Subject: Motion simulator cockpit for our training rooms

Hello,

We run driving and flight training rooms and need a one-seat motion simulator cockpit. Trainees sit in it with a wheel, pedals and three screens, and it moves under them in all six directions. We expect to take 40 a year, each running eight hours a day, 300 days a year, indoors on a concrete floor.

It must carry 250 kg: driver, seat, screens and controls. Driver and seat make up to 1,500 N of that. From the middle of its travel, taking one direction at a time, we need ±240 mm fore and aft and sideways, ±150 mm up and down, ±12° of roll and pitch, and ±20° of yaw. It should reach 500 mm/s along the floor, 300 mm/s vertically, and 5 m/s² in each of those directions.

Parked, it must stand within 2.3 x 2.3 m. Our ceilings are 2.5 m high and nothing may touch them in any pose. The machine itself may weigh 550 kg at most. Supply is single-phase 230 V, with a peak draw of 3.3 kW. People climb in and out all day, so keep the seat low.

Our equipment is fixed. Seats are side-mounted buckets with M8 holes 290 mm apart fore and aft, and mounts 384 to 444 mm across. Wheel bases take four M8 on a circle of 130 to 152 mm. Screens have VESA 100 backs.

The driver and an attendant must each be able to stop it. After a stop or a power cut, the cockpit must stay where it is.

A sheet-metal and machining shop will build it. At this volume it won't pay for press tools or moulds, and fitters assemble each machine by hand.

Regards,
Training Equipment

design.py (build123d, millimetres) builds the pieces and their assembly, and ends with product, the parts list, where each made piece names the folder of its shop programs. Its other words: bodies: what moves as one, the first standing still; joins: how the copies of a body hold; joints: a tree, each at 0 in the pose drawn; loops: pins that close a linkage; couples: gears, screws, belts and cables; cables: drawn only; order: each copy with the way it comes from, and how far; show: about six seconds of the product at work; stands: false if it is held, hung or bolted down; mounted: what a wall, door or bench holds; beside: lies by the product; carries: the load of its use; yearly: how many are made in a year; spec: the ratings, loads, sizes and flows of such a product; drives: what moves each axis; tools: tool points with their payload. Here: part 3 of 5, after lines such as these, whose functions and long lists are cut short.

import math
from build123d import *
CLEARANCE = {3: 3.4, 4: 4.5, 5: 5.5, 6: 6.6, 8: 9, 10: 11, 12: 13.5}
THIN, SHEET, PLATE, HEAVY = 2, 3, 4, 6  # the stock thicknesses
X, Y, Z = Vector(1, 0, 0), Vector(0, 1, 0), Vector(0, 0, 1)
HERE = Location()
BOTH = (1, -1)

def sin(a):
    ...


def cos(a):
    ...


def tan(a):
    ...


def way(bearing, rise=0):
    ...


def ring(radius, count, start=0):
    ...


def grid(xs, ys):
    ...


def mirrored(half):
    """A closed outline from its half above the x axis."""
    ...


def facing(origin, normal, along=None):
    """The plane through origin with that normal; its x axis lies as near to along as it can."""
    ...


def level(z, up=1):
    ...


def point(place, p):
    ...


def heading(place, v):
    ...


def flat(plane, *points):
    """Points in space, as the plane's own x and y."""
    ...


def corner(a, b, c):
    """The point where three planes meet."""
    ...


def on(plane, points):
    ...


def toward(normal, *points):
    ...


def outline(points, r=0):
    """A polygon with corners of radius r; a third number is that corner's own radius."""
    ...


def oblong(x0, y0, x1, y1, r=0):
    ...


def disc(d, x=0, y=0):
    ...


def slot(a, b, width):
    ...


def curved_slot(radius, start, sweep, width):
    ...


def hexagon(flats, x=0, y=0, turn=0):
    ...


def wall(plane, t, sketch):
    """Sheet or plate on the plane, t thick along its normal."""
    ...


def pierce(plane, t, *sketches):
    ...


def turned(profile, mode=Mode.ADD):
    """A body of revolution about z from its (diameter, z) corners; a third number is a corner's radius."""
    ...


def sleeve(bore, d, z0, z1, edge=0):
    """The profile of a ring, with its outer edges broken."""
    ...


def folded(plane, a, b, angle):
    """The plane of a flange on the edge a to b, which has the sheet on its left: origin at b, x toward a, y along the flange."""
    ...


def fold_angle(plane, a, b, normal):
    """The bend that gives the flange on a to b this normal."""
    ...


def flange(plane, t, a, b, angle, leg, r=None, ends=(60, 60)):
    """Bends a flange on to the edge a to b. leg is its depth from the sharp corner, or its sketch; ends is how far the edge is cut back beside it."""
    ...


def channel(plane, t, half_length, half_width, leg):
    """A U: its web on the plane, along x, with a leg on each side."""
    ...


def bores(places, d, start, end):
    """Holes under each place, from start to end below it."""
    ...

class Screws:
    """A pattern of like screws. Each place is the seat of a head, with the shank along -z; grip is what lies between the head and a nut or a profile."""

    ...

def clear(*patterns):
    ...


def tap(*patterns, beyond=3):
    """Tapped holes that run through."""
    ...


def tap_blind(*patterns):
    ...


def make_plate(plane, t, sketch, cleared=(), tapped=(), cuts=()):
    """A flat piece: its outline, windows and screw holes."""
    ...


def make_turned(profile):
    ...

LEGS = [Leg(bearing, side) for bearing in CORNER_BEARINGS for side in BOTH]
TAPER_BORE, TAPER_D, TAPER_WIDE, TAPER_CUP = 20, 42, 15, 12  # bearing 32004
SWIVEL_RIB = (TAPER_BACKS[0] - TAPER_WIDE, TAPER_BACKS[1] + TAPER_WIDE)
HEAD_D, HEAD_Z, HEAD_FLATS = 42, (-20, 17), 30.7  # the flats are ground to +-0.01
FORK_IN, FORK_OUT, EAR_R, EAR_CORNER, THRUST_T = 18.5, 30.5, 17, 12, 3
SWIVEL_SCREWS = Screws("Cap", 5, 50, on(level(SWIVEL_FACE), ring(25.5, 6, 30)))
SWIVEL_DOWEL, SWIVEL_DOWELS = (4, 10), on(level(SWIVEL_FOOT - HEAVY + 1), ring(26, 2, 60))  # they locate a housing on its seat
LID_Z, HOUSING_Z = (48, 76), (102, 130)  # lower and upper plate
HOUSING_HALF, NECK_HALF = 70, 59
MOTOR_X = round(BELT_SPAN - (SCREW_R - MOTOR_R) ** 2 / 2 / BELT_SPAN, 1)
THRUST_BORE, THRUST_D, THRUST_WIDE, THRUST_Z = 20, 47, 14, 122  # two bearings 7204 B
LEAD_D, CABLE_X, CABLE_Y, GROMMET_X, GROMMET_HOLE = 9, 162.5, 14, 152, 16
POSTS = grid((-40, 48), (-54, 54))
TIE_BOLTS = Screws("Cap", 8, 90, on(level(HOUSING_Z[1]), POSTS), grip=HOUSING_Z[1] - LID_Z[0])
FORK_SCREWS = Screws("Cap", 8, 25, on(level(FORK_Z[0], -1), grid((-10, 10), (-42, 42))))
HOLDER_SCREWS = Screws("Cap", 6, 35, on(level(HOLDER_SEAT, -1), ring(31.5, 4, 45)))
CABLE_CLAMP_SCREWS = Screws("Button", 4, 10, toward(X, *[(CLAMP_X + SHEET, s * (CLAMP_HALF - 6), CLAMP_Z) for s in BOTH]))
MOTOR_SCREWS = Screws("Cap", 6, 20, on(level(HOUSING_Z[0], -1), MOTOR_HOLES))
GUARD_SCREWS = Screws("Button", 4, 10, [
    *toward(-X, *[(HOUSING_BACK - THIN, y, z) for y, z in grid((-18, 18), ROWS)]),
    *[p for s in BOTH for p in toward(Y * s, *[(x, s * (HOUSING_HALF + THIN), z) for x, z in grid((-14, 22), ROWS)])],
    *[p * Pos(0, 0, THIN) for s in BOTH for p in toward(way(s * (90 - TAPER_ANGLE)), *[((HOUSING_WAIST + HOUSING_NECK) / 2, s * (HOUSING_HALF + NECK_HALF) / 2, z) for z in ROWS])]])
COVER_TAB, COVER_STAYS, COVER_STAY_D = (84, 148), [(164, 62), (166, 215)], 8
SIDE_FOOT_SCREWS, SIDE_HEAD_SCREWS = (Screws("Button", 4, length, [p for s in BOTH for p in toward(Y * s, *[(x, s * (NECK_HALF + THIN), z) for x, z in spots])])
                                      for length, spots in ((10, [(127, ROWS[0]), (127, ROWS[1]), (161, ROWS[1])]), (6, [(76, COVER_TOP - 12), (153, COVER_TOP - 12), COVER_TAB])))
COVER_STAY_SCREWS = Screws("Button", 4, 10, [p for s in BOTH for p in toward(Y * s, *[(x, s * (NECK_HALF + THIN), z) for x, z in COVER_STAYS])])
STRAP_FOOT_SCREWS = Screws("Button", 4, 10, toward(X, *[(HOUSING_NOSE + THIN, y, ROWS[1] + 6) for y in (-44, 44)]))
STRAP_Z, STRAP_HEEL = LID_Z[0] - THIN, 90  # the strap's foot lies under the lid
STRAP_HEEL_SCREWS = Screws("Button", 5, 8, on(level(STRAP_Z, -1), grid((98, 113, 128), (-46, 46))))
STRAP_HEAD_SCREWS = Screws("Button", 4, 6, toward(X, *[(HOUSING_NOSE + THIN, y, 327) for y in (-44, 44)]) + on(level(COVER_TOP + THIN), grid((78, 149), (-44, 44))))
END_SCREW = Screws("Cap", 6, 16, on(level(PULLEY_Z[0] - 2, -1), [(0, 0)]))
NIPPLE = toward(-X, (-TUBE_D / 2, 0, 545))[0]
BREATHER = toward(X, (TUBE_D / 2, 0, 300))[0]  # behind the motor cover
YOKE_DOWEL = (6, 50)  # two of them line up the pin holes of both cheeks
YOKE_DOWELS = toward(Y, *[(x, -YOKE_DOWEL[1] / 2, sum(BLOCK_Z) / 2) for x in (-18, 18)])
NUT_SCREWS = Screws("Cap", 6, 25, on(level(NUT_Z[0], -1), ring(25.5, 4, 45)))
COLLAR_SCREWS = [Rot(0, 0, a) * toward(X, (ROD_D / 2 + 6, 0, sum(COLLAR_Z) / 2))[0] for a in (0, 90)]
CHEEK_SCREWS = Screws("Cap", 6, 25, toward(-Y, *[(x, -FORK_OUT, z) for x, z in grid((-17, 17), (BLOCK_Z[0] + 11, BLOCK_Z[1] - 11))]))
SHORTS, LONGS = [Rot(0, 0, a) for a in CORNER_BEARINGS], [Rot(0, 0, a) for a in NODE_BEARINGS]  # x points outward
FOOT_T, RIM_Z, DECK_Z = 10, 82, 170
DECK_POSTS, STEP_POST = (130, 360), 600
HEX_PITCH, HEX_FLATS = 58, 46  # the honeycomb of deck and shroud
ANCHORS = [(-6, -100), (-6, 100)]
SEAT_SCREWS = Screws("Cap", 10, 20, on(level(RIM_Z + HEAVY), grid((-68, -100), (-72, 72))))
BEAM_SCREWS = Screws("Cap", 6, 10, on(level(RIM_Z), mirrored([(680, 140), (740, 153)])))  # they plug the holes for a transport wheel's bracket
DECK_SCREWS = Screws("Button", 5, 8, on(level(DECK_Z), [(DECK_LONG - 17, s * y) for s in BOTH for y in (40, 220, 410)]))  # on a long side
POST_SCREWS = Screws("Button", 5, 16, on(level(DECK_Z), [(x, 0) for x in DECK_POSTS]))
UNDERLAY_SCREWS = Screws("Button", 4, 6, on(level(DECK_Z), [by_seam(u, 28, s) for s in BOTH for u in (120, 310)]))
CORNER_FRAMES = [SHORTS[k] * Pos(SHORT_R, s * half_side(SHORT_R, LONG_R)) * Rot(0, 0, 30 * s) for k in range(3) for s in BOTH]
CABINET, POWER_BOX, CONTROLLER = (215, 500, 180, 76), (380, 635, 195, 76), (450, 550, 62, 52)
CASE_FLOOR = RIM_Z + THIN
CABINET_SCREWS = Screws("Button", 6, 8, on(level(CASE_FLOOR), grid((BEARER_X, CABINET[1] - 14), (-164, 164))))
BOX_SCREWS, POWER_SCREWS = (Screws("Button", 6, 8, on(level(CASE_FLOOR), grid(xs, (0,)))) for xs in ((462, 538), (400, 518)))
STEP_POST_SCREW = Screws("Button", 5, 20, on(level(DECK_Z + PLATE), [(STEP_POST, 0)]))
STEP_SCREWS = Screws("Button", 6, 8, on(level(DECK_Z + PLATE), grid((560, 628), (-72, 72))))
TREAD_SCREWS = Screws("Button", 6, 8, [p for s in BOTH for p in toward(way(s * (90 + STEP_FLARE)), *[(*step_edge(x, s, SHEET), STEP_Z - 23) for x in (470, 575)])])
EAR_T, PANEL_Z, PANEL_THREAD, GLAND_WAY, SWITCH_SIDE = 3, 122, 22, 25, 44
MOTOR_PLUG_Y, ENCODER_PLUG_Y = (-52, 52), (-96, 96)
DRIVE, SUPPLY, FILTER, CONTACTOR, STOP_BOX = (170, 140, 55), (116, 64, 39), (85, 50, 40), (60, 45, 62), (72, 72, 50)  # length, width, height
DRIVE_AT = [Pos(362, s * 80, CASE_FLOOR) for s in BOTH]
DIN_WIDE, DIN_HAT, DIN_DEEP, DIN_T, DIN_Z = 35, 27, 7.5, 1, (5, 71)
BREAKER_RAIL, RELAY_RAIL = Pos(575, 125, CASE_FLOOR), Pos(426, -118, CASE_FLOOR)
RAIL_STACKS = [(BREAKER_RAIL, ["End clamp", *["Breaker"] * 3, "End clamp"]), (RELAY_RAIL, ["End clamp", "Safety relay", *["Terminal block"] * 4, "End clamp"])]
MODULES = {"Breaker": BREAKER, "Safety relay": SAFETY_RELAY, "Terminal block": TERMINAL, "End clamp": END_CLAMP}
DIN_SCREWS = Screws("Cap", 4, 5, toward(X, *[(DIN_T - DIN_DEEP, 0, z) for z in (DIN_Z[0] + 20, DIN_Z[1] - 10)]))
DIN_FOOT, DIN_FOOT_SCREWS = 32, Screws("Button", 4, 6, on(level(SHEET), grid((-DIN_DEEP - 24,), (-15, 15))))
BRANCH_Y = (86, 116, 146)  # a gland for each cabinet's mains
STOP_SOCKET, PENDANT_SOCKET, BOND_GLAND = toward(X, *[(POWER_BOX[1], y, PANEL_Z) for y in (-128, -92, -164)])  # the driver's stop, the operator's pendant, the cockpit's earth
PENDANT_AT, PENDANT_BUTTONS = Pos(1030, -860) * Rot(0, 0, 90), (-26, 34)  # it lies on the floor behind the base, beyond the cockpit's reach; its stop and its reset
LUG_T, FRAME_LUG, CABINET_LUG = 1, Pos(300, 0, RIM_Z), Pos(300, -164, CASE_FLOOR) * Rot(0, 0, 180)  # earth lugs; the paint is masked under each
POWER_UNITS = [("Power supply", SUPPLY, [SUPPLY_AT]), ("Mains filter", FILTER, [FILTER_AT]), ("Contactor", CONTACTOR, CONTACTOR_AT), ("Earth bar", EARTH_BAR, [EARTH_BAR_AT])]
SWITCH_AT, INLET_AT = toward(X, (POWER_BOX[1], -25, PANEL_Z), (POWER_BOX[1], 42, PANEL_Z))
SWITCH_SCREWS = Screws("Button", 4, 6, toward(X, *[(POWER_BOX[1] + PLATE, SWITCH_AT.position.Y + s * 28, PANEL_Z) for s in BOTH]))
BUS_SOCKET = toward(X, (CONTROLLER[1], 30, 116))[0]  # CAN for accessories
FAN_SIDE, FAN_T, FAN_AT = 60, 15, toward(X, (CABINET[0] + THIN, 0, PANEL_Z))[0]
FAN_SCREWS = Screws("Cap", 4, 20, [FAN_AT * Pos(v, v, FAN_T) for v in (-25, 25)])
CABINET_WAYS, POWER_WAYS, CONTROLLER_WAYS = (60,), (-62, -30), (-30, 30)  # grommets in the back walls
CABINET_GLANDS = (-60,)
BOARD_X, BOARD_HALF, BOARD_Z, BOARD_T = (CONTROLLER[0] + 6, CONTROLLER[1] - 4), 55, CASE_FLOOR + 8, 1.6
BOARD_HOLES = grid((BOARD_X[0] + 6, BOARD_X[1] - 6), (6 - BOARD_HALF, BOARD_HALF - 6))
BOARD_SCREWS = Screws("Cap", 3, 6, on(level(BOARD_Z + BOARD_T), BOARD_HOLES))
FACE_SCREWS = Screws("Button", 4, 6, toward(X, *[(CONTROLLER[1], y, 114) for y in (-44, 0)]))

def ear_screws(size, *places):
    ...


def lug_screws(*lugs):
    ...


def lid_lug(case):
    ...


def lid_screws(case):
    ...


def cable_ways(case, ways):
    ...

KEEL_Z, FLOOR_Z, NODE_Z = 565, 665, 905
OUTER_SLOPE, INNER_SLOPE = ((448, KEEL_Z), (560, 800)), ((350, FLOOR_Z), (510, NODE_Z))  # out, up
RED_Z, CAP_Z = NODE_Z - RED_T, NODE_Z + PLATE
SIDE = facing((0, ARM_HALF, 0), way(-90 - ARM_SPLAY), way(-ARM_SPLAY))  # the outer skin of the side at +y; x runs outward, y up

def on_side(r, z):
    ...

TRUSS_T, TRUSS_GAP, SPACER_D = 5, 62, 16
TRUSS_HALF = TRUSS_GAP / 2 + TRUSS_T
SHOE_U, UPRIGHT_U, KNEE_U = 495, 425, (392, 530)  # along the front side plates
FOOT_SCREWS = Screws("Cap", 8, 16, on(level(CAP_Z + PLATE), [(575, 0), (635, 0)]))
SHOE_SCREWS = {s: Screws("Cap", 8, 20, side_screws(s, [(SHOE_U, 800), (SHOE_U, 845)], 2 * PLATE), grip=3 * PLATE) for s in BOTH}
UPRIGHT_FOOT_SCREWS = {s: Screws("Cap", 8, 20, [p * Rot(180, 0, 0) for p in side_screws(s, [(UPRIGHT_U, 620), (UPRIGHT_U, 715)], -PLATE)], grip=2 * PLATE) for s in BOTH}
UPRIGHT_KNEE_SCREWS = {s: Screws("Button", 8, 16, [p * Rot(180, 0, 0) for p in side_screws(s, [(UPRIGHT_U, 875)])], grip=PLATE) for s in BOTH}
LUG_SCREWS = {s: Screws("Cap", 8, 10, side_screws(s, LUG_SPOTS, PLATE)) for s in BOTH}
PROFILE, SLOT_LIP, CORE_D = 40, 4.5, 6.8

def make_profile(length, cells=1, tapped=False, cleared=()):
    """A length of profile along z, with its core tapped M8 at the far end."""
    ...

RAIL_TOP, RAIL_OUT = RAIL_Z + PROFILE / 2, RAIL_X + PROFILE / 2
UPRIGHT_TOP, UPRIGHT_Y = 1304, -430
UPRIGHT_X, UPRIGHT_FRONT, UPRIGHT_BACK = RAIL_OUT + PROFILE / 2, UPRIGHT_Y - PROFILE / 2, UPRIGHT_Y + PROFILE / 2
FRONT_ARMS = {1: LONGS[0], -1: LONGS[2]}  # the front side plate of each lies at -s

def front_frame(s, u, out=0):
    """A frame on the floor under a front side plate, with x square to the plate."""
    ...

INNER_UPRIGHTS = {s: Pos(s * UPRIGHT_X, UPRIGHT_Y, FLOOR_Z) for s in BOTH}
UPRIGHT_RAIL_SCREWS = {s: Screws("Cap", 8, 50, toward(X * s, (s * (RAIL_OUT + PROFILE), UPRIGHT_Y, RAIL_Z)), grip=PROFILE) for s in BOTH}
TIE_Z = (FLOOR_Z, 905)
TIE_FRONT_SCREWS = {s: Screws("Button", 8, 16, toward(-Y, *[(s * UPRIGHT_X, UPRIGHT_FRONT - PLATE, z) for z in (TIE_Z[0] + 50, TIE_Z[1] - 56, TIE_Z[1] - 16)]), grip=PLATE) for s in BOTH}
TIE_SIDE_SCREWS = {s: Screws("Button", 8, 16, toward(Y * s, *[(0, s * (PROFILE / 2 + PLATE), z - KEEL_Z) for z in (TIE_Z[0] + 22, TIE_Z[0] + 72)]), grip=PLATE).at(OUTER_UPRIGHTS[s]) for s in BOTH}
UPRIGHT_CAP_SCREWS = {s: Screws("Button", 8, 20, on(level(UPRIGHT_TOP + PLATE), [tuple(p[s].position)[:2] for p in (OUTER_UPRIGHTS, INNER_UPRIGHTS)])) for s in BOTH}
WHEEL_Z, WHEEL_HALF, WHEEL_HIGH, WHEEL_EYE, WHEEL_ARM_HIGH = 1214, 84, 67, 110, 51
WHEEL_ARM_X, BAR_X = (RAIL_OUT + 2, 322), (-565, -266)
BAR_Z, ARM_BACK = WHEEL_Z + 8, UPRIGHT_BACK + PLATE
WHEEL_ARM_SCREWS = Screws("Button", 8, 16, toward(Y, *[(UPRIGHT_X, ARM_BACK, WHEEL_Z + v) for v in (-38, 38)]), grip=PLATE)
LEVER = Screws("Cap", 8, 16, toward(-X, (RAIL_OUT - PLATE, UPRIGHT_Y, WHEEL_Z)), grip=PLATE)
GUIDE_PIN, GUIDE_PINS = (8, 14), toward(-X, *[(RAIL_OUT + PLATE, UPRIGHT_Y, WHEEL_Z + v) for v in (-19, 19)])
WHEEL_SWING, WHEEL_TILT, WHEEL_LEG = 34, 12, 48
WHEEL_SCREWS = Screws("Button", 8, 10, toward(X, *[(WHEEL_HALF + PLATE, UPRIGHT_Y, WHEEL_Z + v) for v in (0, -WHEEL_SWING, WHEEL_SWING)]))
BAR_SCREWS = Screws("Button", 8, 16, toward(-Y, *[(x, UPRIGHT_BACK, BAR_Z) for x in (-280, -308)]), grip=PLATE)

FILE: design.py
FLIP = Pos(0, 0, 2 * WHEEL_Z) * Rot(0, 180, 0)  # the wheel mount's left half is its right half turned over


def make_outer_upright():
    return make_profile(UPRIGHT_TOP - KEEL_Z, tapped=True)


def make_inner_upright():
    return make_profile(UPRIGHT_TOP - FLOOR_Z, tapped=True, cleared=[UPRIGHT_RAIL_SCREWS[1].at(INNER_UPRIGHTS[1].inverse())])


def make_side_bar():
    return make_profile(BAR_X[1] - BAR_X[0])


def make_knee_plate():
    edge = [(KNEE_U[0], KEEL_Z + 10), (on_side(*OUTER_SLOPE[0])[0] - 4, KEEL_Z + 10), (KNEE_U[1], 750), (KNEE_U[1], NODE_Z), (KNEE_U[0], NODE_Z)]
    return make_plate(SIDE.offset(-PLATE), PLATE, outline(edge, 6), [SHOE_SCREWS[1], UPRIGHT_FOOT_SCREWS[1], UPRIGHT_KNEE_SCREWS[1]])


def make_upright_tie():
    """The right one: it wraps the front of the inner upright and the outside of the outer one."""
    front, flank = facing((0, UPRIGHT_FRONT - PLATE, 0), Y, -X), Plane(TIE_SIDE_SCREWS[1].places[0])
    knee, high = -corner(front, flank, Plane.XY).X, TIE_Z[1] - TIE_Z[0]
    a, b = (knee, TIE_Z[1]), (knee, TIE_Z[0])
    angle = fold_angle(front, a, b, -flank.z_dir)
    long = flat(folded(front, a, b, angle), flank.origin)[0][1] + 16
    with BuildPart() as tie:
        wall(front, PLATE, oblong(knee, TIE_Z[0], -RAIL_OUT, TIE_Z[1]))
        side = flange(front, PLATE, a, b, angle, long)
        pierce(side, PLATE, *[outline([(x, 26), (x + s * 88, 26), (x + s * 40, long - 44), (x, long - 44)], 10) for x, s in ((20, 1), (high - 20, -1))])
        clear(TIE_FRONT_SCREWS[1], TIE_SIDE_SCREWS[1])
    return tie.part


def make_upright_tie_mirrored():
    with BuildPart() as tie:
        add(make_upright_tie())
        mirror(about=Plane.YZ, mode=Mode.REPLACE)
    return tie.part


def make_upright_cap():
    return make_plate(level(UPRIGHT_TOP), PLATE, slot(*[tuple(p.position)[:2] for p in UPRIGHT_CAP_SCREWS[1].places], 52), [UPRIGHT_CAP_SCREWS[1]])


def make_wheel_arm():
    return make_plate(Plane.XZ.offset(-ARM_BACK), PLATE, oblong(WHEEL_ARM_X[0], WHEEL_Z - WHEEL_ARM_HIGH, WHEEL_ARM_X[1], WHEEL_Z + WHEEL_ARM_HIGH, 5),
                      [WHEEL_ARM_SCREWS, BAR_SCREWS.at(FLIP)])


def make_wheel_bracket():
    back, cheek = facing(((WHEEL_HALF + RAIL_OUT) / 2, ARM_BACK + PLATE, WHEEL_Z), -Y, Z), facing((WHEEL_HALF, UPRIGHT_Y, WHEEL_Z), X, Y)
    with BuildPart() as bracket:
        channel(back, PLATE, WHEEL_ARM_HIGH, (RAIL_OUT - WHEEL_HALF) / 2, WHEEL_LEG)
        pierce(back, PLATE, *[disc(CLEARANCE[8], v, 0) for v in (-25, 25)])
        clear(LEVER, WHEEL_SCREWS.only(0), WHEEL_SCREWS.only(1, 2).at(Pos(RAIL_OUT - WHEEL_HALF, 0)))  # the last two let a driver through
        bores(GUIDE_PINS, GUIDE_PIN[0], -GUIDE_PIN[1], 0)
        pierce(cheek, PLATE, *[curved_slot(WHEEL_SWING, a - WHEEL_TILT, 2 * WHEEL_TILT, CLEARANCE[8]) for a in (-90, 90)])
    return bracket.part


def make_wheel_plate():
    """Takes a front-mounted wheel base: four M8 on a circle of 130 to 152."""
    face = facing((0, ARM_BACK + PLATE, WHEEL_Z), -Y, Z)
    with BuildPart() as plate:
        channel(face, PLATE, WHEEL_HIGH, WHEEL_HALF, WHEEL_LEG - 4)
        pierce(face, PLATE, disc(WHEEL_EYE), *[slot(a, b, 9) for a, b in zip(ring(65, 4, 45), ring(76, 4, 45))])
        tap(WHEEL_SCREWS.at(HERE, FLIP))
    return plate.part


def make_clamping_lever():
    with BuildPart() as lever:
        turned([(0, -LEVER.length), (8, -LEVER.length), (8, 0), (14, 0), (14, 6), (19, 6), (19, 28), (15, 31), (0, 31)])
        wall(facing((0, 5, 0), -Y), 10, outline([(0, 17), (30, 22), (68, 38, 3), (68, 46, 3), (28, 32), (0, 29)]))
    return lever.part


# ---------------------------------------------------------------- the stop button's lead: from the tower down the left rear leg
TRAIL_D, TRAIL_LEG, TIE_WIDE = 7, LEGS[5], 7.6
CLIP_REACH, CLIP_AT = 18, LONGS[1] * LUG_SCREWS[1].places[0] * Pos(0, 0, -PLATE)
CLIP_AT = facing(CLIP_AT.position, heading(CLIP_AT, Z), Y).location  # its eye lies behind its screw
TIE_TURN = -60
ROD_TIE, TUBE_TIES = TRAIL_LEG.tube * Pos(0, 0, 672) * Rot(0, 0, TIE_TURN), [TRAIL_LEG.tube * Pos(0, 0, z) * Rot(0, 0, TIE_TURN) for z in (400, 210)]


def tie_eye(d):
    return (d + TRAIL_D) / 2 + 1


def make_cable_tie(d):
    """Round a tube of diameter d, with a saddle for the stop lead and the earth conductor."""
    eyes = (tie_eye(d), 0), (tie_eye(d), TRAIL_D)
    return make_plate(level(-TIE_WIDE / 2), TIE_WIDE, disc(d + 3) + slot(*eyes, TRAIL_D + 4), cuts=[disc(d), slot(*eyes, TRAIL_D)])


def make_cable_clip():
    eyes = [(x, TRAIL_D / 2 + 1.6) for x in (CLIP_REACH, CLIP_REACH + TRAIL_D)]
    with BuildPart() as clip:
        wall(Plane.XY, LUG_T, oblong(-8, -7.5, CLIP_REACH, 7.5) - disc(8.4))
        wall(Plane.XZ.offset(-7.5), 15, slot(*eyes, TRAIL_D + 3) - slot(*eyes, TRAIL_D))
    return clip.part


# ---------------------------------------------------------------- red braces, between the left and the rear outrigger
BRACE_D, EYE_REACH, EYE_THREAD = 25, 32, 18
EYE_SHANK, EYE_BORE, EYE_D, EYE_T = 8, 8.03, 18, 9  # swing bolt DIN 444 M8; its bore is 8 H9
LUG_HALF, LUG_TAB, LUG_OUT, KNOT_REACH = 14, 24, 28, (75, 30, 30)
LUG_EYE = (0, LUG_TAB + EYE_T / 2, LUG_OUT)
LUGS = [p * Pos(0, 0, -PLATE) for p in [LONGS[2] * p for p in LUG_SCREWS[-1].places[:2]] + [LONGS[1] * LUG_SCREWS[1].places[2]]]
for _ in range(8):  # each lug is turned on its screw until its tab lies along its brace
    LUG_EYES = [point(lug, LUG_EYE) for lug in LUGS]
    KNOT = LUG_EYES[1] + (LUG_EYES[2] - LUG_EYES[1]) * 0.45
    LUGS = [facing(lug.position, heading(lug, Z), (KNOT - eye) * s).location for lug, eye, s in zip(LUGS, LUG_EYES, (-1, 1, 1))]
LUG_EYES = [point(lug, LUG_EYE) for lug in LUGS]
KNOT_EYES = [KNOT + (eye - KNOT).normalized() * reach for eye, reach in zip(LUG_EYES, KNOT_REACH)]
KNOT_PLANE = facing(KNOT, (LUG_EYES[0] - KNOT).cross(LUG_EYES[2] - KNOT), LUG_EYES[2] - KNOT)
BRACE_LENGTHS = [round((a - b).length - 2 * EYE_REACH - 4) for a, b in zip(LUG_EYES, KNOT_EYES)]
LUG_BOLT = Screws("Cap", 8, 25, toward(Y, (0, LUG_TAB + EYE_T, LUG_OUT)), grip=EYE_T + PLATE)
KNOT_BOLTS = Screws("Cap", 8, 25, on(level(EYE_T / 2), flat(KNOT_PLANE, *KNOT_EYES)), grip=EYE_T + PLATE)


def make_brace(k):
    long = BRACE_LENGTHS[k]
    with BuildPart() as brace:
        turned(sleeve(0, BRACE_D, 0, long))
        tap_blind(Screws("Cap", EYE_SHANK, EYE_THREAD, [level(0, -1).location, level(long).location]))
    return brace.part


def make_upper_brace():
    return make_brace(0)


def make_front_brace():
    return make_brace(1)


def make_rear_brace():
    return make_brace(2)


def make_brace_eye():
    """DIN 444, with its eye along y."""
    with BuildPart() as eye:
        turned(sleeve(0, EYE_SHANK, EYE_D / 2 - 3, EYE_REACH + EYE_THREAD))
        wall(Plane.XZ.offset(-EYE_T / 2), EYE_T, disc(EYE_D) - disc(EYE_BORE))
    return eye.part


def make_brace_lug():
    with BuildPart() as lug:
        wall(Plane.XY, PLATE, outline([(-LUG_HALF, -12, 8), (LUG_HALF, -12, 8), (LUG_HALF, LUG_TAB), (-LUG_HALF, LUG_TAB)]))
        flange(Plane.XY, PLATE, (LUG_HALF, LUG_TAB), (-LUG_HALF, LUG_TAB), 90, LUG_OUT + 12)
        bores([HERE], CLEARANCE[8], -PLATE - 1, 1)
        bores(LUG_BOLT.places, CLEARANCE[8], 0, LUG_BOLT.grip + 1)
    return lug.part


def make_brace_knot():
    top, left, right = flat(KNOT_PLANE, *KNOT_EYES)
    edge = slot(left, right, 26) + slot((0, 0), top, 26)
    return make_plate(level(-EYE_T / 2 - PLATE), PLATE, edge, [KNOT_BOLTS])


# ================================================================ the screen shroud
SHROUD_Z, SHROUD_R, SHROUD_HALF, WING_LONG, WING_TURN = 1515, 621, 434, 705, 60
FACE_HIGH, SLOPE_LONG, SLOPE_LEAN, BRIM, SEAM_GAP = 101, 103, 18, 36, 2.5
WING_R = SHROUD_HALF * sin(WING_TURN) + SHROUD_R * cos(WING_TURN)
WING_SEAM = SHROUD_R * sin(WING_TURN) - SHROUD_HALF * cos(WING_TURN)
MITRE = tan(WING_TURN / 2)
SHROUD_TOP = FACE_HIGH + SLOPE_LONG * cos(SLOPE_LEAN)
# each panel: a frame with x outward and its origin on the outer skin, and its ends along y
PANELS = {k: Rot(0, 0, -90 + WING_TURN * k) * Pos(WING_R if k else SHROUD_R, 0, SHROUD_Z) for k in (-1, 0, 1)}
PANEL_ENDS = {-1: (WING_SEAM - WING_LONG, WING_SEAM), 0: (-SHROUD_HALF, SHROUD_HALF), 1: (-WING_SEAM, WING_LONG - WING_SEAM)}
RAIL_IN = SHEET + PROFILE / 2
RAIL_ENDS = {k: [y - s * (28 if k != s else 10) for s, y in zip((-1, 1), PANEL_ENDS[k])] for k in PANELS}
SCREEN_Y = {k: sum(PANEL_ENDS[k]) / 2 for k in PANELS}
CLIP_Y = {-1: (-360, 225), 0: (-282, 282), 1: (-225, 360)}
SLOT_Z = PROFILE / 2

FRONT_TRUSSES = {s: front_frame(s, SHOE_U) for s in BOTH}
SIDE_TRUSSES = FRONT_ARMS
HEAD_BOLT_Z = (1506, 1560)
HEAD_MIDDLE, HEAD_HALF = sum(HEAD_BOLT_Z) / 2, 50
FRONT_SPACERS, SHOE_BOLTS = [(423, 1329), (367, 1307), (260, 1075), (334, 1022)], [(39, 768), (39, 890)]
SIDE_SPACERS = [(784, 1410), (732, 1378), (764, 1140), (686, 1186), (670, 966), (543, 966)]
SIDE_HEAD_X, SIDE_FOOT_BOLTS = WING_R + SHEET + 22, [(556, 934), (639, 934)]
HEAD_LEG = 28  # from the shroud to a front truss's top bolts


def head_reach(out):
    """How far along the right front truss its plate at y = out meets the shroud."""
    return (-SHROUD_R - point(FRONT_TRUSSES[1], (0, out, 0)).Y) / heading(FRONT_TRUSSES[1], X).Y


def truss_bolts(spots, s=1, length=80):
    return Screws("Cap", 6, length, toward(Y * s, *[(x, s * TRUSS_HALF, z) for x, z in spots]), grip=2 * TRUSS_HALF)


def truss_screws(spots_by_side):
    return Screws("Cap", 6, 10, [p for s, spots in zip(BOTH, spots_by_side) for p in toward(Y * s, *[(x, s * TRUSS_HALF, z) for x, z in spots])])


FRONT_HEAD_X = {s: head_reach(s * TRUSS_GAP / 2) + HEAD_LEG for s in BOTH}  # of the outer and the inner plate
FRONT_HEAD_SCREWS = {s: truss_screws([[(FRONT_HEAD_X[s * t], z) for z in HEAD_BOLT_Z] for t in BOTH]) for s in BOTH}
WING_HEAD_SCREWS = truss_screws([[(SIDE_HEAD_X, z) for z in HEAD_BOLT_Z]] * 2)
TRUSS_FOOT_SCREWS = truss_screws([SIDE_FOOT_BOLTS] * 2)
FRONT_HEAD_Y = point(FRONT_TRUSSES[1], (head_reach(0), 0, 0)).X


def through_panel(ys, zs, out):
    grip = SHEET + out
    return Screws("Button", 8, 11 + grip, toward(X, *[(out, y, z) for y, z in grid(ys, zs)]), grip=grip)


HEAD_COLUMNS = {-1: [-11, 11], 0: [s * FRONT_HEAD_Y + v for s in BOTH for v in (-16 * s, 6 * s)], 1: [-11, 11]}
# On a wing the two halves mesh: each tooth has slots for its screws. Along the left wing, and up:
WING_JOINT = [(WING_SEAM - WING_LONG, -45), (-277, -45), (-245, 45), (-50, 45), (-50, -42), (183, -42), (214, 45), (276, 45), (305, 0), (WING_SEAM - SEAM_GAP, 0)]
WING_SLOTS, WING_SLOT_HALF, WING_WINDOW = {1: (-350, -313, 136), -1: (-213, -178, 250)}, 28, (-160, -80, -50, 46)
HEAD_RAIL_SCREWS = {k: through_panel(HEAD_COLUMNS[k], (-SLOT_Z, SLOT_Z), PLATE) for k in PANELS}
PANEL_SCREWS = {k: Screws("Button", 8, 11 + SHEET, toward(X, *[(0, -k * y, up * SLOT_Z) for up in BOTH for y in WING_SLOTS[up]]), grip=SHEET) for k in BOTH}
CENTRE_SLOTS = (-152, -86, 86, 152)
PANEL_SCREWS[0] = through_panel(CENTRE_SLOTS[1:3], (-SLOT_Z, SLOT_Z), 0)
CARRIER_HALF, CARRIER_HIGH, CARRIER_LEG, VESA, VESA_HALF = 45, 58, 34, 100, 60
CARRIER_X, VESA_X = -SHEET - PROFILE, -SHEET - PROFILE - 44
CARRIER_SCREWS = Screws("Button", 8, 14, toward(-X, *[(CARRIER_X - SHEET, 0, s * SLOT_Z) for s in BOTH]), grip=SHEET)
VESA_SCREWS = Screws("Cap", 5, 8, [p for s in BOTH for p in toward(Z * s, *[(CARRIER_X - 23, y, s * (CARRIER_HIGH + SHEET)) for y in (-30, 30)])])
SEAMS = {s: Pos(s * SHROUD_HALF, -SHROUD_R, SHROUD_Z) * Rot(0, 0, -90 + s * WING_TURN / 2) for s in BOTH}  # x points outward
OVER = Rot(180, 0, 0)  # the lower half of the shroud is the upper half turned over


def from_seam(along, deep, s):
    """In a seam's frame: the point along the panel at s x y, and deep inside its skin."""
    return -along * sin(WING_TURN / 2) - deep * cos(WING_TURN / 2), s * (along * cos(WING_TURN / 2) - deep * sin(WING_TURN / 2))


def seam_slope(s):
    """The outer skin of the upper slope at s x y of a seam: x along the panel, away from the seam."""
    return facing((0, 0, FACE_HIGH), way(s * WING_TURN / 2, SLOPE_LEAN), (*from_seam(1, 0, s), 0))


ELBOW_SCREWS = Screws("Button", 8, 16, on(level(PROFILE + PLATE), [from_seam(a, RAIL_IN, s) for s in BOTH for a in (50, 95)]), grip=PLATE)
STRAP_SCREWS = Screws("Button", 5, 8, [p for s in BOTH for p in on(seam_slope(s), [(20 + v * sin(SLOPE_LEAN) * MITRE, s * v) for v in (22, 80)])])
BRIM_X = -SLOPE_LONG * sin(SLOPE_LEAN)
CLIP_SCREWS = Screws("Button", 5, 8, on(level(SHROUD_TOP + SHEET), [(BRIM_X - 21, s * 11) for s in BOTH]))
LOWER_SLOPE = facing((0, 0, -FACE_HIGH), way(0, -SLOPE_LEAN), -Y)  # x across, y down the slope
CLAMP_SCREWS = Screws("Button", 5, 8, toward(X, *[(0, y, z) for y, z in grid((-290, 290), (-90, 60))]) + on(LOWER_SLOPE, grid((-386, -290, 290, 386), (22,))))  # for the screens' cable clamps
HATCH_HALF = 86
HATCH_SCREWS = Screws("Button", 4, 6, on(LOWER_SLOPE.offset(THIN), grid((10 - HATCH_HALF, HATCH_HALF - 10), (24, 84))))
HONEYCOMB_OUT, HONEYCOMB_HALF, HONEYCOMB_Z = 28, 175, 27
BADGE_HALF = (64, 60)  # the plain field in the honeycomb's middle
BADGE_SCREWS = Screws("Button", 4, 6, toward(X, *[(HONEYCOMB_OUT + THIN, y, HONEYCOMB_Z + z) for y, z in grid((-58, 58), (-44, 44))]))
STANDOFFS = grid((-HONEYCOMB_HALF, HONEYCOMB_HALF), (-76, 76))
HONEYCOMB_SCREWS = Screws("Button", 6, 40, toward(-X, *[(-SHEET, y, z) for y, z in STANDOFFS]), grip=HONEYCOMB_OUT + THIN + SHEET)
HONEYCOMB_STANDOFF, SPACER, SHORT_SPACER = (sleeve(CLEARANCE[6], d, 0, long, 0.5) for d, long in ((12, HONEYCOMB_OUT), (SPACER_D, TRUSS_GAP), (SPACER_D, TRUSS_GAP - 2 * PLATE)))

def make_shroud_panel(k, up):
    """The upper or lower half of a panel, in that panel's frame."""
    face = facing((0, 0, 0), -X, -Y * up)
    ends = sorted((-up * (y - s * SEAM_GAP * (k != s)), k != s) for s, y in zip((-1, 1), PANEL_ENDS[k]))
    (x0, cut0), (x1, cut1) = ends
    long, lean, brim = x1 - x0, SLOPE_LONG * sin(SLOPE_LEAN) * MITRE + 1.5, BRIM * MITRE - 1.5
    u0, u1 = lean * cut0, long - lean * cut1
    slope_edge = [(0, 0), (long, 0), *[(long, 3), (u1, SLOPE_LONG - 6)] * cut1, (u1, SLOPE_LONG), (u0, SLOPE_LONG), *[(u0, SLOPE_LONG - 6), (0, 3)] * cut0]
    brim_edge = [(0, 0), (u1 - u0, 0), *[(u1 - u0, 6)] * cut1, (u1 - u0 - brim * cut1, BRIM), (brim * cut0, BRIM), *[(0, 6)] * cut0]
    window = [(-34, 20), (34, 20), (34, -4), (23, -22), (-23, -22), (-34, -4)]
    here, hand = PANELS[k].inverse(), up * k
    joint = [(hand * y + 0.3 * k * (y == WING_WINDOW[2]), up * z + 0.3) for y, z in WING_JOINT][::hand] if k else [(x0, 0.3), (x1, 0.3)]
    with BuildPart() as panel:
        wall(face, SHEET, outline([*joint, (x1, FACE_HIGH), (x0, FACE_HIGH)]))
        slope = flange(face, SHEET, (x1, FACE_HIGH), (x0, FACE_HIGH), SLOPE_LEAN, outline(slope_edge))
        flange(slope, SHEET, (u1, SLOPE_LONG), (u0, SLOPE_LONG), 90 - SLOPE_LEAN, outline(brim_edge))
        pierce(slope, SHEET, *[Pos(u, 66) * outline(window, 5) for u in (116 if not k else 104 if cut0 else 72, long - (116 if not k else 104 if cut1 else 72))])
        if up < 0:  # windows for the screens' cables, and slits for their ties
            pierce(face, SHEET, *[oblong(x - 43, 48 if k else 42, x + 43, 86, 3) for x in ([0] if k else [-FRONT_HEAD_Y, 0, FRONT_HEAD_Y])])
            pierce(face, SHEET, *[slot((x - 4, y), (x + 4, y), 3) for x, y in grid([hand * v for v in ((-175, 75, 185, 290) if k else ())] or (-365, -128, 128, 365), (68, 86))])
            pierce(LOWER_SLOPE.offset(-SHEET), SHEET, oblong(20 - HATCH_HALF, 30, HATCH_HALF - 20, 80, 5), *[slot((x - 4, y), (x + 4, y), 3) for x, y in grid((-112, 112), (70, 88))])
            tap(HATCH_SCREWS)
        if k:
            pierce(face, SHEET, *[slot((hand * y, -WING_SLOT_HALF), (hand * y, WING_SLOT_HALF), CLEARANCE[8]) for y in WING_SLOTS[up]])
        else:
            clear(HONEYCOMB_SCREWS, PANEL_SCREWS[k])
            tap(CLAMP_SCREWS)
        if not k and up < 0:
            pierce(face, SHEET, *[slot((y, SLOT_Z - 6), (y, PROFILE + 4), CLEARANCE[8]) for y in CENTRE_SLOTS])
        if k and up < 0:
            y0, z0, y1, z1 = WING_WINDOW
            pierce(face, SHEET, oblong(hand * y0, -z0, hand * y1, -z1))
        clear(HEAD_RAIL_SCREWS[k], *[STRAP_SCREWS.at(here * SEAMS[s] * turn) for s in BOTH if k != -s for turn in (HERE, OVER)])
        tap(CLIP_SCREWS.at(*[Pos(0, y) * turn for y in CLIP_Y[k] for turn in (HERE, OVER)]))
    return panel.part


def make_centre_upper():
    return make_shroud_panel(0, 1)


def make_centre_lower():
    return make_shroud_panel(0, -1)


def make_left_wing_upper():
    return make_shroud_panel(-1, 1)


def make_left_wing_lower():
    return make_shroud_panel(-1, -1)


def make_right_wing_upper():
    return make_shroud_panel(1, 1)


def make_right_wing_lower():
    return make_shroud_panel(1, -1)


def make_cable_hatch():
    return make_plate(LOWER_SLOPE, THIN, oblong(-HATCH_HALF, 12, HATCH_HALF, 96, 10), [HATCH_SCREWS])


def make_centre_rail():
    return make_profile(RAIL_ENDS[0][1] - RAIL_ENDS[0][0], 2)


def make_wing_rail():
    return make_profile(RAIL_ENDS[1][1] - RAIL_ENDS[1][0], 2)


def make_rail_elbow():
    near, far = SHEET + 3, SHEET + PROFILE
    half = [(-near / cos(WING_TURN / 2), 0), from_seam(115, near, 1), from_seam(115, far, 1), (-far / cos(WING_TURN / 2) - 8, 0)]
    return make_plate(level(PROFILE), PLATE, outline(mirrored(half), 4), [ELBOW_SCREWS])


def make_seam_strap():
    skins = [seam_slope(s).offset(-SHEET) for s in BOTH]
    first = facing(skins[0].origin, -skins[0].z_dir, skins[0].x_dir)
    ends = [corner(*skins, level(FACE_HIGH + z)) for z in (8, 86)]
    a, b = flat(first, *ends)
    long = math.dist(a, b)
    with BuildPart() as strap:
        leaf = folded(first, b, a, 0)
        wall(leaf, PLATE, oblong(0, 0, long, 30))
        flange(leaf, PLATE, (0, 0), (long, 0), fold_angle(leaf, (0, 0), (long, 0), -skins[1].z_dir), oblong(0, 0, long, 30))
        tap(STRAP_SCREWS)
    return strap.part


def make_screen_clip():
    """Holds the edge of a screen."""
    top, hook = level(SHROUD_TOP), BRIM_X - 100
    with BuildPart() as clip:
        wall(top, SHEET, outline([(hook, -22), (BRIM_X + 30, -22, 4), (BRIM_X + 30, 22, 4), (hook, 22)]))
        flange(top, SHEET, (hook, 22), (hook, -22), -90, 18)
        pierce(top, SHEET, *[slot((hook + 24, y), (BRIM_X + 20, y), CLEARANCE[5]) for y in (-11, 0, 11)])
    return clip.part


def make_screen_carrier():
    with BuildPart() as carrier:
        channel(facing((CARRIER_X, 0, 0), -X, Y), SHEET, CARRIER_HALF, CARRIER_HIGH, CARRIER_LEG)
        clear(CARRIER_SCREWS)
        tap(VESA_SCREWS)
    return carrier.part


def make_vesa_plate():
    """VESA 100, for M4."""
    face = facing((VESA_X, 0, 0), X, Y)
    with BuildPart() as plate:
        channel(face, SHEET, VESA_HALF, CARRIER_HIGH + SHEET, CARRIER_LEG)
        pierce(face, SHEET, disc(34), *[disc(CLEARANCE[4], x, y) for x, y in grid((-VESA / 2, VESA / 2), (-VESA / 2, VESA / 2))])
        pierce(face, SHEET, *[Rot(0, 0, a) * outline([(30, -14), (42, -26), (42, 26), (30, 14)], 3) for a in (0, 90, 180, 270)])
        clear(VESA_SCREWS)
    return plate.part


def make_honeycomb():
    """Its top row of cells leans back with the shroud; its ears stay flat."""
    face, row, tip = Plane.YZ.offset(HONEYCOMB_OUT), HEX_PITCH * sin(60), (HEX_FLATS / 2 + 7) / cos(30)
    cells = [(HEX_PITCH * (k + j % 2 / 2), HONEYCOMB_Z + row * j) for j in range(-2, 2) for k in range(-3, 3) if abs(k + j % 2 / 2) < 3 and (j, k) != (0, 0)]
    crown = [(HEX_PITCH * k / 2, tip if k % 2 == 0 else tip / 2) for k in range(-5, 6)]
    half, top, low = -crown[0][0] + 4, HONEYCOMB_Z + 2 * row, HONEYCOMB_Z - 2 * row
    ear = [(HONEYCOMB_HALF - 14, low), (HONEYCOMB_HALF - 9, low - 16, 4), (HONEYCOMB_HALF + 9, low - 16, 6), (HONEYCOMB_HALF + 9, top + 32, 8), (HONEYCOMB_HALF - 9, top + 32, 8), (HONEYCOMB_HALF - 9, top + 8)]
    edge = [*[(x, low - y) for x, y in crown], (half, low), *ear, (half, top + 8)]
    edge += [(-x, *rest) for x, *rest in edge[:len(crown) - 1:-1]]
    badge = oblong(-BADGE_HALF[0], HONEYCOMB_Z - BADGE_HALF[1], BADGE_HALF[0], HONEYCOMB_Z + BADGE_HALF[1])
    tops = [HEX_PITCH * k for k in range(-2, 3)]
    fold = top + 8
    with BuildPart() as panel:
        wall(face, THIN, outline(edge))
        leaf = flange(face, THIN, (half, fold), (-half, fold), -SLOPE_LEAN, outline([(0, 0), (2 * half, 0), *[(half + x, y - 8) for x, y in crown[::-1]]]), ends=(0, 0))
        pierce(face, THIN, *[hexagon(HEX_FLATS, x, y, 30) - badge for x, y in cells], *[hexagon(HEX_FLATS, x, top, 30) for x in tops])
        pierce(leaf, THIN, *[hexagon(HEX_FLATS, half + x, -8, 30) for x in tops])
        pierce(face, THIN, *[slot((y, z), (y, top + 22), CLEARANCE[6]) for y, z in STANDOFFS if z > 0])
        clear(HONEYCOMB_SCREWS)
        tap(BADGE_SCREWS)
    return panel.part


def make_honeycomb_standoff():
    return make_turned(HONEYCOMB_STANDOFF)


# ---------------------------------------------------------------- the four trusses
def make_spacer():
    return make_turned(SPACER)


def make_short_spacer():
    return make_turned(SHORT_SPACER)


TRUSS_PLANE = Plane.XZ.offset(TRUSS_GAP / 2)


def make_front_truss(s):
    head = FRONT_HEAD_X[s]
    edge = [(14, 758), (30, 744), (348, 1014), (436, 1331), (head + 16, 1574), (head - 12, 1574), (head - 12, 1496), (352, 1304), (244, 1084), (22, 902), (14, 884)]
    windows = [[(52, 786), (318, 1016), (258, 1062), (52, 900)], [(270, 1092), (335, 1040), (410, 1308), (365, 1288)], [(369, 1322), (413, 1342), (head + 8, 1504)]]
    holes = [disc(CLEARANCE[6], x, z) for x, z in FRONT_SPACERS + [(head, z) for z in HEAD_BOLT_Z]]
    holes += [disc(CLEARANCE[6] if s > 0 else 6, x, z) for x, z in SHOE_BOLTS]  # tapped in the inner plate
    return make_plate(TRUSS_PLANE, TRUSS_T, outline(edge, 8), cuts=[outline(w, 5) for w in windows] + holes)


def make_outer_front_truss():
    return make_front_truss(1)


def make_inner_front_truss():
    return make_front_truss(-1)


def make_side_truss():
    edge = [(529, 918), (657, 918), (777, 1133), (796, 1412), (SIDE_HEAD_X + 14, 1572), (SIDE_HEAD_X - 14, 1572), (SIDE_HEAD_X - 14, 1494), (718, 1379), (673, 1190), (529, 964)]
    windows = [[(554, 966), (659, 966), (749, 1131), (685, 1168)], [(696, 1200), (760, 1162), (775, 1392), (738, 1366)], [(734, 1396), (772, 1418), (SIDE_HEAD_X + 8, 1514)]]
    holes = [disc(CLEARANCE[6], x, z) for x, z in SIDE_SPACERS + SIDE_FOOT_BOLTS + [(SIDE_HEAD_X, z) for z in HEAD_BOLT_Z]]
    return make_plate(TRUSS_PLANE, TRUSS_T, outline(edge, 8), cuts=[outline(w, 5) for w in windows] + holes)


def make_truss_shoe():
    (x, low), (_, high) = SHOE_BOLTS
    with BuildPart() as shoe:
        channel(facing((PLATE, 0, (low + high) / 2), X, Z), PLATE, (high - low) / 2 + 14, TRUSS_GAP / 2, x + 10)
        clear(truss_bolts(SHOE_BOLTS), SHOE_SCREWS[-1].at(FRONT_TRUSSES[1].inverse() * FRONT_ARMS[1]))
    return shoe.part


def make_truss_foot():
    (x0, z), (x1, _) = SIDE_FOOT_BOLTS
    with BuildPart() as foot:
        channel(facing(((x0 + x1) / 2, 0, CAP_Z), Z), PLATE, (x1 - x0) / 2 + 12, TRUSS_GAP / 2, z - CAP_Z + 12)
        clear(FOOT_SCREWS)
        tap(TRUSS_FOOT_SCREWS)
    return foot.part


def head_slots(ys):
    reach = HEAD_MIDDLE - SHROUD_Z + SLOT_Z
    return [slot((-reach, y), (reach, y), CLEARANCE[8]) for y in ys]


def make_side_head():
    web = facing((WING_R, 0, HEAD_MIDDLE), X, Z)
    with BuildPart() as head:
        channel(web, PLATE, HEAD_HALF, TRUSS_GAP / 2, SIDE_HEAD_X - WING_R + 12)
        pierce(web, PLATE, *head_slots(HEAD_COLUMNS[1]))
        tap(WING_HEAD_SCREWS)
    return head.part


def make_front_head():
    """The right one; its legs lie along the truss, so one bend is open and the other closed."""
    web = facing((0, -SHROUD_R, HEAD_MIDDLE), -Y, Z)
    edges = [flat(web, point(FRONT_TRUSSES[1], (head_reach(s * TRUSS_GAP / 2), s * TRUSS_GAP / 2, 0)))[0][1] for s in BOTH]
    with BuildPart() as head:
        wall(web, PLATE, oblong(-HEAD_HALF, min(edges), HEAD_HALF, max(edges)))
        for s, y in zip(BOTH, edges):
            a, b = [(HEAD_HALF, y), (-HEAD_HALF, y)][::1 if y == max(edges) else -1]
            flange(web, PLATE, a, b, fold_angle(web, a, b, heading(FRONT_TRUSSES[1], Y * -s)), HEAD_LEG + 12)
        pierce(web, PLATE, *head_slots([flat(web, (x, 0, 0))[0][1] for x in HEAD_COLUMNS[0] if x > 0]))
        tap(FRONT_HEAD_SCREWS[1].at(FRONT_TRUSSES[1]))
    return head.part


# ================================================================ putting it together
PLACES, BODIES, JOINS, GROUPS, SCREW_SIZES = {}, {"base": []}, [], [], {}


class Bench:
    """A sub-assembly: it places copies in its own frame, and notes the order in which they go in."""

    def __init__(self, name, frame=HERE, body="base"):
        self.name, self.frame, self.body, self.steps = name, frame, body, []

    def copy(self, piece, place=HERE, body=None):
        PLACES.setdefault(piece, []).append(self.frame * place)
        name = f"{piece}-{len(PLACES[piece])}"
        BODIES.setdefault(body or self.body, []).append(name)
        return name

    def step(self, names, side=Z, travel=80, **how):
        self.steps.append({"put": names, **(how if "in_place" in how or "path" in how else {"from": heading(self.frame, side), "travel": travel, **how})})
        return names[0] if len(names) == 1 else names

    def put(self, piece, *places, side=Z, travel=80, body=None, **how):
        return self.step([self.copy(piece, p, body) for p in places or [HERE]], side, travel, **how)

    def drive(self, piece, places, travel, body=None):
        """Each copy goes in along its own axis; those that go the same way, in one step."""
        ways = {}
        for p in places:
            ways.setdefault(tuple(round(v, 4) + 0 for v in heading(p, Z)), []).append(p)
        return [self.put(piece, *same, side=heading(same[0], Z), travel=travel, body=body) for same in ways.values()]

    def screw(self, *patterns, body=None):
        for s in patterns:
            SCREW_SIZES[s.name] = (s.kind, s.d, s.length)
            self.drive(s.name, s.places, s.length + 2, body)

    def bolt(self, *patterns, body=None):
        for s in patterns:
            self.screw(s, body=body)
            self.drive(f"Nut M{s.d}", [p * Pos(0, 0, -s.grip) * OVER for p in s.places], s.length - s.grip + 1, body)

    def slot_nuts(self, bar, length, *patterns, nut="Slot nut"):
        """Slides into the profile at bar the nuts of those screws that meet it."""
        along, inverse = heading(bar, Z), bar.inverse()
        seats = [p * Pos(0, 0, -s.grip - SLOT_LIP) for s in patterns for p in s.places]
        seats = [p for p in seats for q in [point(inverse, p.position)] if max(abs(q.X), abs(q.Y) - SLOT_Z) < PROFILE / 2 and 0 < q.Z < length]
        self.put(nut, *[facing(p.position, heading(p, Z), along).location for p in seats], side=along, travel=length + 20)

    def take(self, group, side=Z, travel=120, **how):
        GROUPS.append({"group": group.name, "steps": group.steps})
        self.step(["@" + group.name], side, travel, **how)


def join(how, first, *others):
    JOINS.extend([first, other, how] for other in others)


def fit_swivel(bench, name, seat, swivel, turning, fork):
    """A housing screwed to its seat, and the shaft that turns in it."""
    unit, turn = Bench(name, seat, bench.body), seat.inverse() * swivel
    housing = unit.put("Swivel housing")
    ends = (Pos(0, 0, SWIVEL_RIB[0]), Pos(0, 0, SWIVEL_RIB[1]) * OVER)

    def bearing(place):
        cup, cone = unit.step([unit.copy("Taper bearing cup", place), unit.copy("Taper bearing cone", place, turning)], heading(place, Z), 30)
        join("press", housing, cup)
        return cone

    front = bearing(ends[0])
    shaft = unit.put("Swivel shaft", turn, body=turning, travel=50)  # pressed against a sleeve under the front cone, while the rear seat is still open
    join("press", shaft, front, bearing(ends[1]), unit.put("Needle bearing", turn * Rot(90, 0, 0), side=heading(turn, Y), travel=35, body=turning))
    unit.put("Lock nut M20", ends[1] * Pos(0, 0, TAPER_WIDE), side=-Z, travel=15, body=turning)
    join("press", housing, *unit.put("Swivel dowel", *SWIVEL_DOWELS, side=-Z, travel=10))
    bench.take(unit, heading(seat, Z), 20)
    bench.screw(SWIVEL_SCREWS.at(seat))
    bench.put("Hinge race", swivel * Rot(90, 0, 0), side=heading(swivel, Y), travel=40, body=fork)
    bench.drive("Thrust washer", [swivel * Rot(-90 * s, 0, 0) * Pos(0, 0, HEAD_FLATS / 2) for s in BOTH], 10, turning)  # they float on the race's ends, in grease


def pin_joint(bench, frame, outside, fork):
    """The shoulder screw of a hinge, from the side outside, with its nut."""
    pin = frame * Rot(-90 * outside, 0, 0)
    bench.put("Hinge pin", pin * Pos(0, 0, FORK_OUT), side=heading(pin, Z), travel=82, body=fork)
    bench.put("Pin nut", pin * Pos(0, 0, -FORK_OUT) * OVER, side=-heading(pin, Z), travel=20, body=fork)


def yoke_cheek(bench, frame, s, rod):
    turn = frame * Rot(0, 0, 90 + 90 * s)
    bench.put("Yoke cheek", turn, side=heading(turn, -Y), travel=10, body=rod)
    bench.screw(CHEEK_SCREWS.at(turn), body=rod)


def actuator(n, leg):
    """One leg, from its lower fork to the block on its rod."""
    tube, screw, rotor, rod = (f"{part} {n}" for part in ("tube", "screw", "rotor", "rod"))
    bench, twist, motor = Bench(f"leg {n}", leg.tube, tube), leg.tube.inverse() * leg.rod, Pos(MOTOR_X, 0)
    spindle, _ = bench.step([bench.copy("Ball screw", body=screw), bench.copy("Ball nut", twist, rod)])
    piston = bench.put("Piston", twist, body=rod, travel=400)
    bench.screw(NUT_SCREWS.at(twist), body=rod)
    for band in ("Wear band", "Top band"):
        bench.put(band, twist, body=rod, in_place="wound")
    join("press", spindle, bench.put("Tip guide", body=screw, travel=25))
    bench.put("Circlip", body=screw, in_place="opened")
    shank = bench.put("Rod", twist, body=rod, travel=340)
    join("glue", piston, shank)  # locking compound
    foot = Bench(f"holder {n}", leg.tube, tube)
    holder = foot.put("Bearing holder")
    join("glue", holder, foot.put("Landing buffer", travel=10))
    bench.take(foot, -Z, 110)
    for k in (1, 0):
        place = Pos(0, 0, THRUST_Z + k * THRUST_WIDE)
        outer, inner = bench.step([bench.copy("Thrust bearing outer", place), bench.copy("Thrust bearing inner", place, screw)], -Z, 80)
        join("press", holder, outer)
        join("press", spindle, inner)
    bench.put("Lock nut M20", Pos(0, 0, THRUST_Z) * OVER, side=-Z, travel=50, body=screw)
    barrel = bench.put("Leg tube", travel=590)
    nose = Bench(f"nose {n}", leg.tube, tube)
    cap = nose.put("Tube nose")
    join("press", cap, nose.put("Nose bush", side=-Z, travel=40), nose.put("Wiper", travel=15))
    join("glue", cap, nose.put("Buffer", side=-Z, travel=15))
    bench.take(nose, travel=170)
    join("glue", barrel, holder, cap)  # locking compound in both threads
    bench.drive("Grease nipple", [NIPPLE], 10)
    bench.drive("Breather", [BREATHER], 10)
    bench.put("Stop collar", twist, body=rod, travel=105)
    bench.drive("Set screw M6x6", [twist * p for p in COLLAR_SCREWS], 10, rod)
    plug = bench.put("Rod plug", twist, body=rod, travel=25)
    block = bench.put("Yoke block", twist, body=rod, travel=35)
    join("glue", plug, shank, block)  # locking compound in both threads
    join("press", block, *bench.drive("Yoke dowel", [twist * p for p in YOKE_DOWELS], YOKE_DOWEL[1], rod)[0])
    yoke_cheek(bench, twist, leg.side, rod)
    join("press", spindle, bench.put("Screw key", side=X, travel=10, body=screw))
    bench.put("Bearing shim", side=-Z, travel=50)
    bench.put("Drive housing", side=-Z, travel=60)
    bench.screw(HOLDER_SCREWS)
    servo = Bench(f"motor {n}", leg.tube * motor, tube)
    _, shaft = servo.step([servo.copy("Motor case"), servo.copy("Motor rotor", body=rotor)])
    join("press", shaft, servo.put("Motor key", side=X, travel=10, body=rotor))
    bench.take(servo, travel=60)
    bench.screw(MOTOR_SCREWS)
    for pulley, place, body in (("Motor pulley", motor, rotor), ("Screw pulley", HERE, screw)):
        bench.put(pulley, place, side=-Z, travel=35, body=body)
        bench.put("End washer", place, side=-Z, travel=10, body=body)
        bench.screw(END_SCREW.at(place), body=body)
        if body == rotor:  # the belt hangs slack round the flanged pulley until the plain one slides into it
            bench.put("Belt", in_place="wound")
    bench.put("Housing post", *[Pos(x, y, LID_Z[1]) for x, y in POSTS], side=-Z, travel=30)
    bench.put("Housing lid", side=-Z, travel=30)
    bench.bolt(TIE_BOLTS)
    for turn in (HERE, Pos(0, 0, LID_Z[0] + HOUSING_Z[1]) * OVER):
        bench.put("Belt guard", turn, side=heading(turn, -Y), travel=80)
    bench.screw(GUARD_SCREWS)
    bench.put("Lower fork", side=-Z, travel=20)
    bench.screw(FORK_SCREWS)
    bench.put("Cable clamp", side=X, travel=20)
    bench.screw(CABLE_CLAMP_SCREWS)
    bench.put("Cover frame", travel=260)
    for s in BOTH:
        bench.put("Cover side", Pos(0, (2 * NECK_HALF + THIN) * (s > 0)), side=Y * s, travel=20)
    bench.screw(SIDE_FOOT_SCREWS, SIDE_HEAD_SCREWS)
    bench.put("Cover stay", *toward(Y, *[(x, 0, z) for x, z in COVER_STAYS]), side=X, travel=20)
    bench.screw(COVER_STAY_SCREWS)
    strap = bench.put("Cover strap", side=X, travel=130)
    bench.screw(STRAP_FOOT_SCREWS, STRAP_HEAD_SCREWS, STRAP_HEEL_SCREWS)
    join("snap", strap, *bench.put("Grommet", *[Pos(GROMMET_X, s * CABLE_Y, STRAP_Z) * OVER for s in BOTH], side=-Z, travel=10))
    return bench


def open_case(bench, piece, case, ways):
    join("snap", bench.put(piece), *[bench.put("Case grommet", place, side=-X, travel=10) for place in cable_ways(case, ways)])
    return bench


def mount(bench, piece, size, *places):
    bench.put(piece, *places)
    bench.screw(ear_screws(size, *places))


def panel_part(bench, piece, nut, places, grip=THIN):
    bench.drive(piece, places, 20)
    bench.drive(nut, [p * Pos(0, 0, -grip) * OVER for p in places], 16)


def earth(bench, lug):
    bench.drive("Earth lug", [lug], 10)
    bench.screw(lug_screws(lug))


def close_case(shop, name, piece, case, frame):
    lid = Bench(name, frame)
    lid.put(piece)
    earth(lid, lid_lug(case))
    shop.take(lid, travel=80)
    shop.screw(lid_screws(case).at(frame))

def base(shop):
    """The welded rim, and all that is screwed to it."""
    rim = Bench("rim")
    shorts = rim.put("Short beam", *SHORTS)
    longs = rim.put("Long beam", *LONGS)
    doublers = rim.put("Corner doubler", *[leg.corner for leg in LEGS], side=-Z)
    feet = rim.put("Foot", *[leg.corner for leg in LEGS], side=-Z)
    for k, leg in enumerate(LEGS):  # MAG fillet and butt welds
        short, long = shorts[k // 2], longs[(k // 2 - (leg.side < 0)) % 3]
        join("weld", feet[k], short, long)
        join("weld", short, long)
        join("weld", rim.put("Corner plate", CORNER_FRAMES[k], side=heading(CORNER_FRAMES[k], X), travel=60), feet[k], short)
        join("weld", doublers[k], short, long)
    hub = rim.put("Hub plate")
    spokes = rim.put("Spoke", *SHORTS)
    for k in range(3):
        join("weld", spokes[k], hub, shorts[k])
        join("weld", rim.put("Wheel socket", SHORTS[k], side=-Z), shorts[k])
        join("weld", rim.put("Bearer", LONGS[k]), spokes[k], spokes[(k + 1) % 3])
        join("weld", rim.put("Deck wall", LONGS[k]), longs[k])
        join("weld", spokes[k], *rim.put("Deck post", *[SHORTS[k] * Pos(x, 0) for x in DECK_POSTS + (STEP_POST,) * (k == 1)]))
    shop.take(rim)
    shop.screw(BEAM_SCREWS.at(*SHORTS))
    earth(shop, SHORTS[2] * FRAME_LUG)
    shop.put("Anchor bolt", *[leg.corner * Pos(x, y, FOOT_T) for leg in LEGS for x, y in ANCHORS], travel=15)
    for n, leg in enumerate(LEGS, 1):
        seat = Bench(f"seat {n}", leg.corner)
        join("weld", seat.put("Seat plate"), seat.put("Joint seat"))
        shop.take(seat)
        shop.screw(SEAT_SCREWS.at(leg.corner))
        fit_swivel(shop, f"lower swivel {n}", leg.lower_seat, leg.lower_swivel, f"foot {n}", f"tube {n}")
    for k, frame in enumerate(LONGS, 1):
        cabinet = open_case(Bench(f"cabinet {k}", frame), "Drive cabinet", CABINET, CABINET_WAYS)
        cabinet.put("Fan", FAN_AT)
        cabinet.screw(FAN_SCREWS)
        panel_part(cabinet, "Gland", "Gland nut", cable_ways(CABINET, CABINET_GLANDS))
        earth(cabinet, CABINET_LUG)
        mount(cabinet, "Servo drive", DRIVE, *DRIVE_AT)
        shop.take(cabinet)
        shop.screw(CABINET_SCREWS.at(frame))
        for kind, ys in (("Leg", MOTOR_PLUG_Y), ("Encoder", ENCODER_PLUG_Y)):
            sockets = [frame * p for p in toward(X, *[(CABINET[1], y, PANEL_Z) for y in ys])]
            panel_part(shop, f"{kind} socket", "Panel nut M22", sockets)
            shop.drive(f"{kind} plug", sockets, 16)
        close_case(shop, f"cabinet lid {k}", "Cabinet lid", CABINET, frame)
    power = open_case(Bench("power box", SHORTS[2]), "Power box", POWER_BOX, POWER_WAYS)
    power.drive("Main switch", [SWITCH_AT], 40)
    power.screw(SWITCH_SCREWS)
    panel_part(power, "Mains inlet", "Panel nut M22", [INLET_AT])
    panel_part(power, "Stop socket", "Panel nut M16", [STOP_SOCKET])
    panel_part(power, "Pendant socket", "Panel nut M16", [PENDANT_SOCKET])
    panel_part(power, "Gland", "Gland nut", [*cable_ways(POWER_BOX, BRANCH_Y), BOND_GLAND])
    for k, (rail, stack) in enumerate(RAIL_STACKS, 1):  # each rail is fitted out and given its wires aside
        row, z = Bench(f"module rail {k}", SHORTS[2] * rail), DIN_Z[0]
        row.put("Rail bracket")
        top_hat = row.put("DIN rail", side=X, travel=10)
        row.screw(DIN_SCREWS)
        for piece in stack:
            join("clamp", top_hat, row.put(piece, Pos(0, 0, z)))
            z += MODULES[piece][2]
        power.take(row, **({"path": [heading(SHORTS[2], v) for v in (X * -20, Z * 90)]} if rail is BREAKER_RAIL else {}))
        power.screw(DIN_FOOT_SCREWS.at(rail))
    for piece, size, places in POWER_UNITS:
        mount(power, piece, size, *places)
    shop.take(power)
    shop.screw(POWER_SCREWS.at(SHORTS[2]))
    close_case(shop, "power box lid", "Power box lid", POWER_BOX, SHORTS[2])
    shop.drive("Stop plug", [SHORTS[2] * STOP_SOCKET], 12)
    shop.drive("Pendant plug", [SHORTS[2] * PENDANT_SOCKET], 12)
    pendant = SHORTS[2] * PENDANT_AT
    shop.step([shop.copy("Pendant box", pendant), *[shop.copy(piece, pendant * Pos(x, 0)) for piece, x in zip(("Pendant stop", "Reset button"), PENDANT_BUTTONS)]])
    control = Bench("controller", SHORTS[0])
    control.steps = shop.steps
    open_case(control, "Controller case", CONTROLLER, CONTROLLER_WAYS)
    control.screw(BOX_SCREWS)
    control.put("Board standoff", *[Pos(x, y, CASE_FLOOR) for x, y in BOARD_HOLES])
    control.put("Controller board", Pos(0, 0, BOARD_Z))
    control.screw(BOARD_SCREWS)
    panel_part(control, "Bus socket", "Panel nut M12", [BUS_SOCKET])
    control.screw(FACE_SCREWS)
    control.put("Controller lid")
    control.screw(lid_screws(CONTROLLER))
    for k, frame in enumerate(SHORTS, 1):
        sector = Bench(f"deck {k}", frame)
        sector.put("Deck underlay")
        sector.put("Deck sector")
        sector.screw(UNDERLAY_SCREWS)
        shop.take(sector)
        shop.screw(POST_SCREWS.at(frame))
    shop.screw(DECK_SCREWS.at(*LONGS))
    shop.put("Step pedestal", SHORTS[1])
    shop.screw(STEP_POST_SCREW.at(SHORTS[1]), STEP_SCREWS.at(SHORTS[1]))
    shop.put("Step tread", SHORTS[1])
    shop.screw(TREAD_SCREWS.at(SHORTS[1]))


def cockpit_bench(name, frame=HERE):
    return Bench(name, frame, "cockpit")
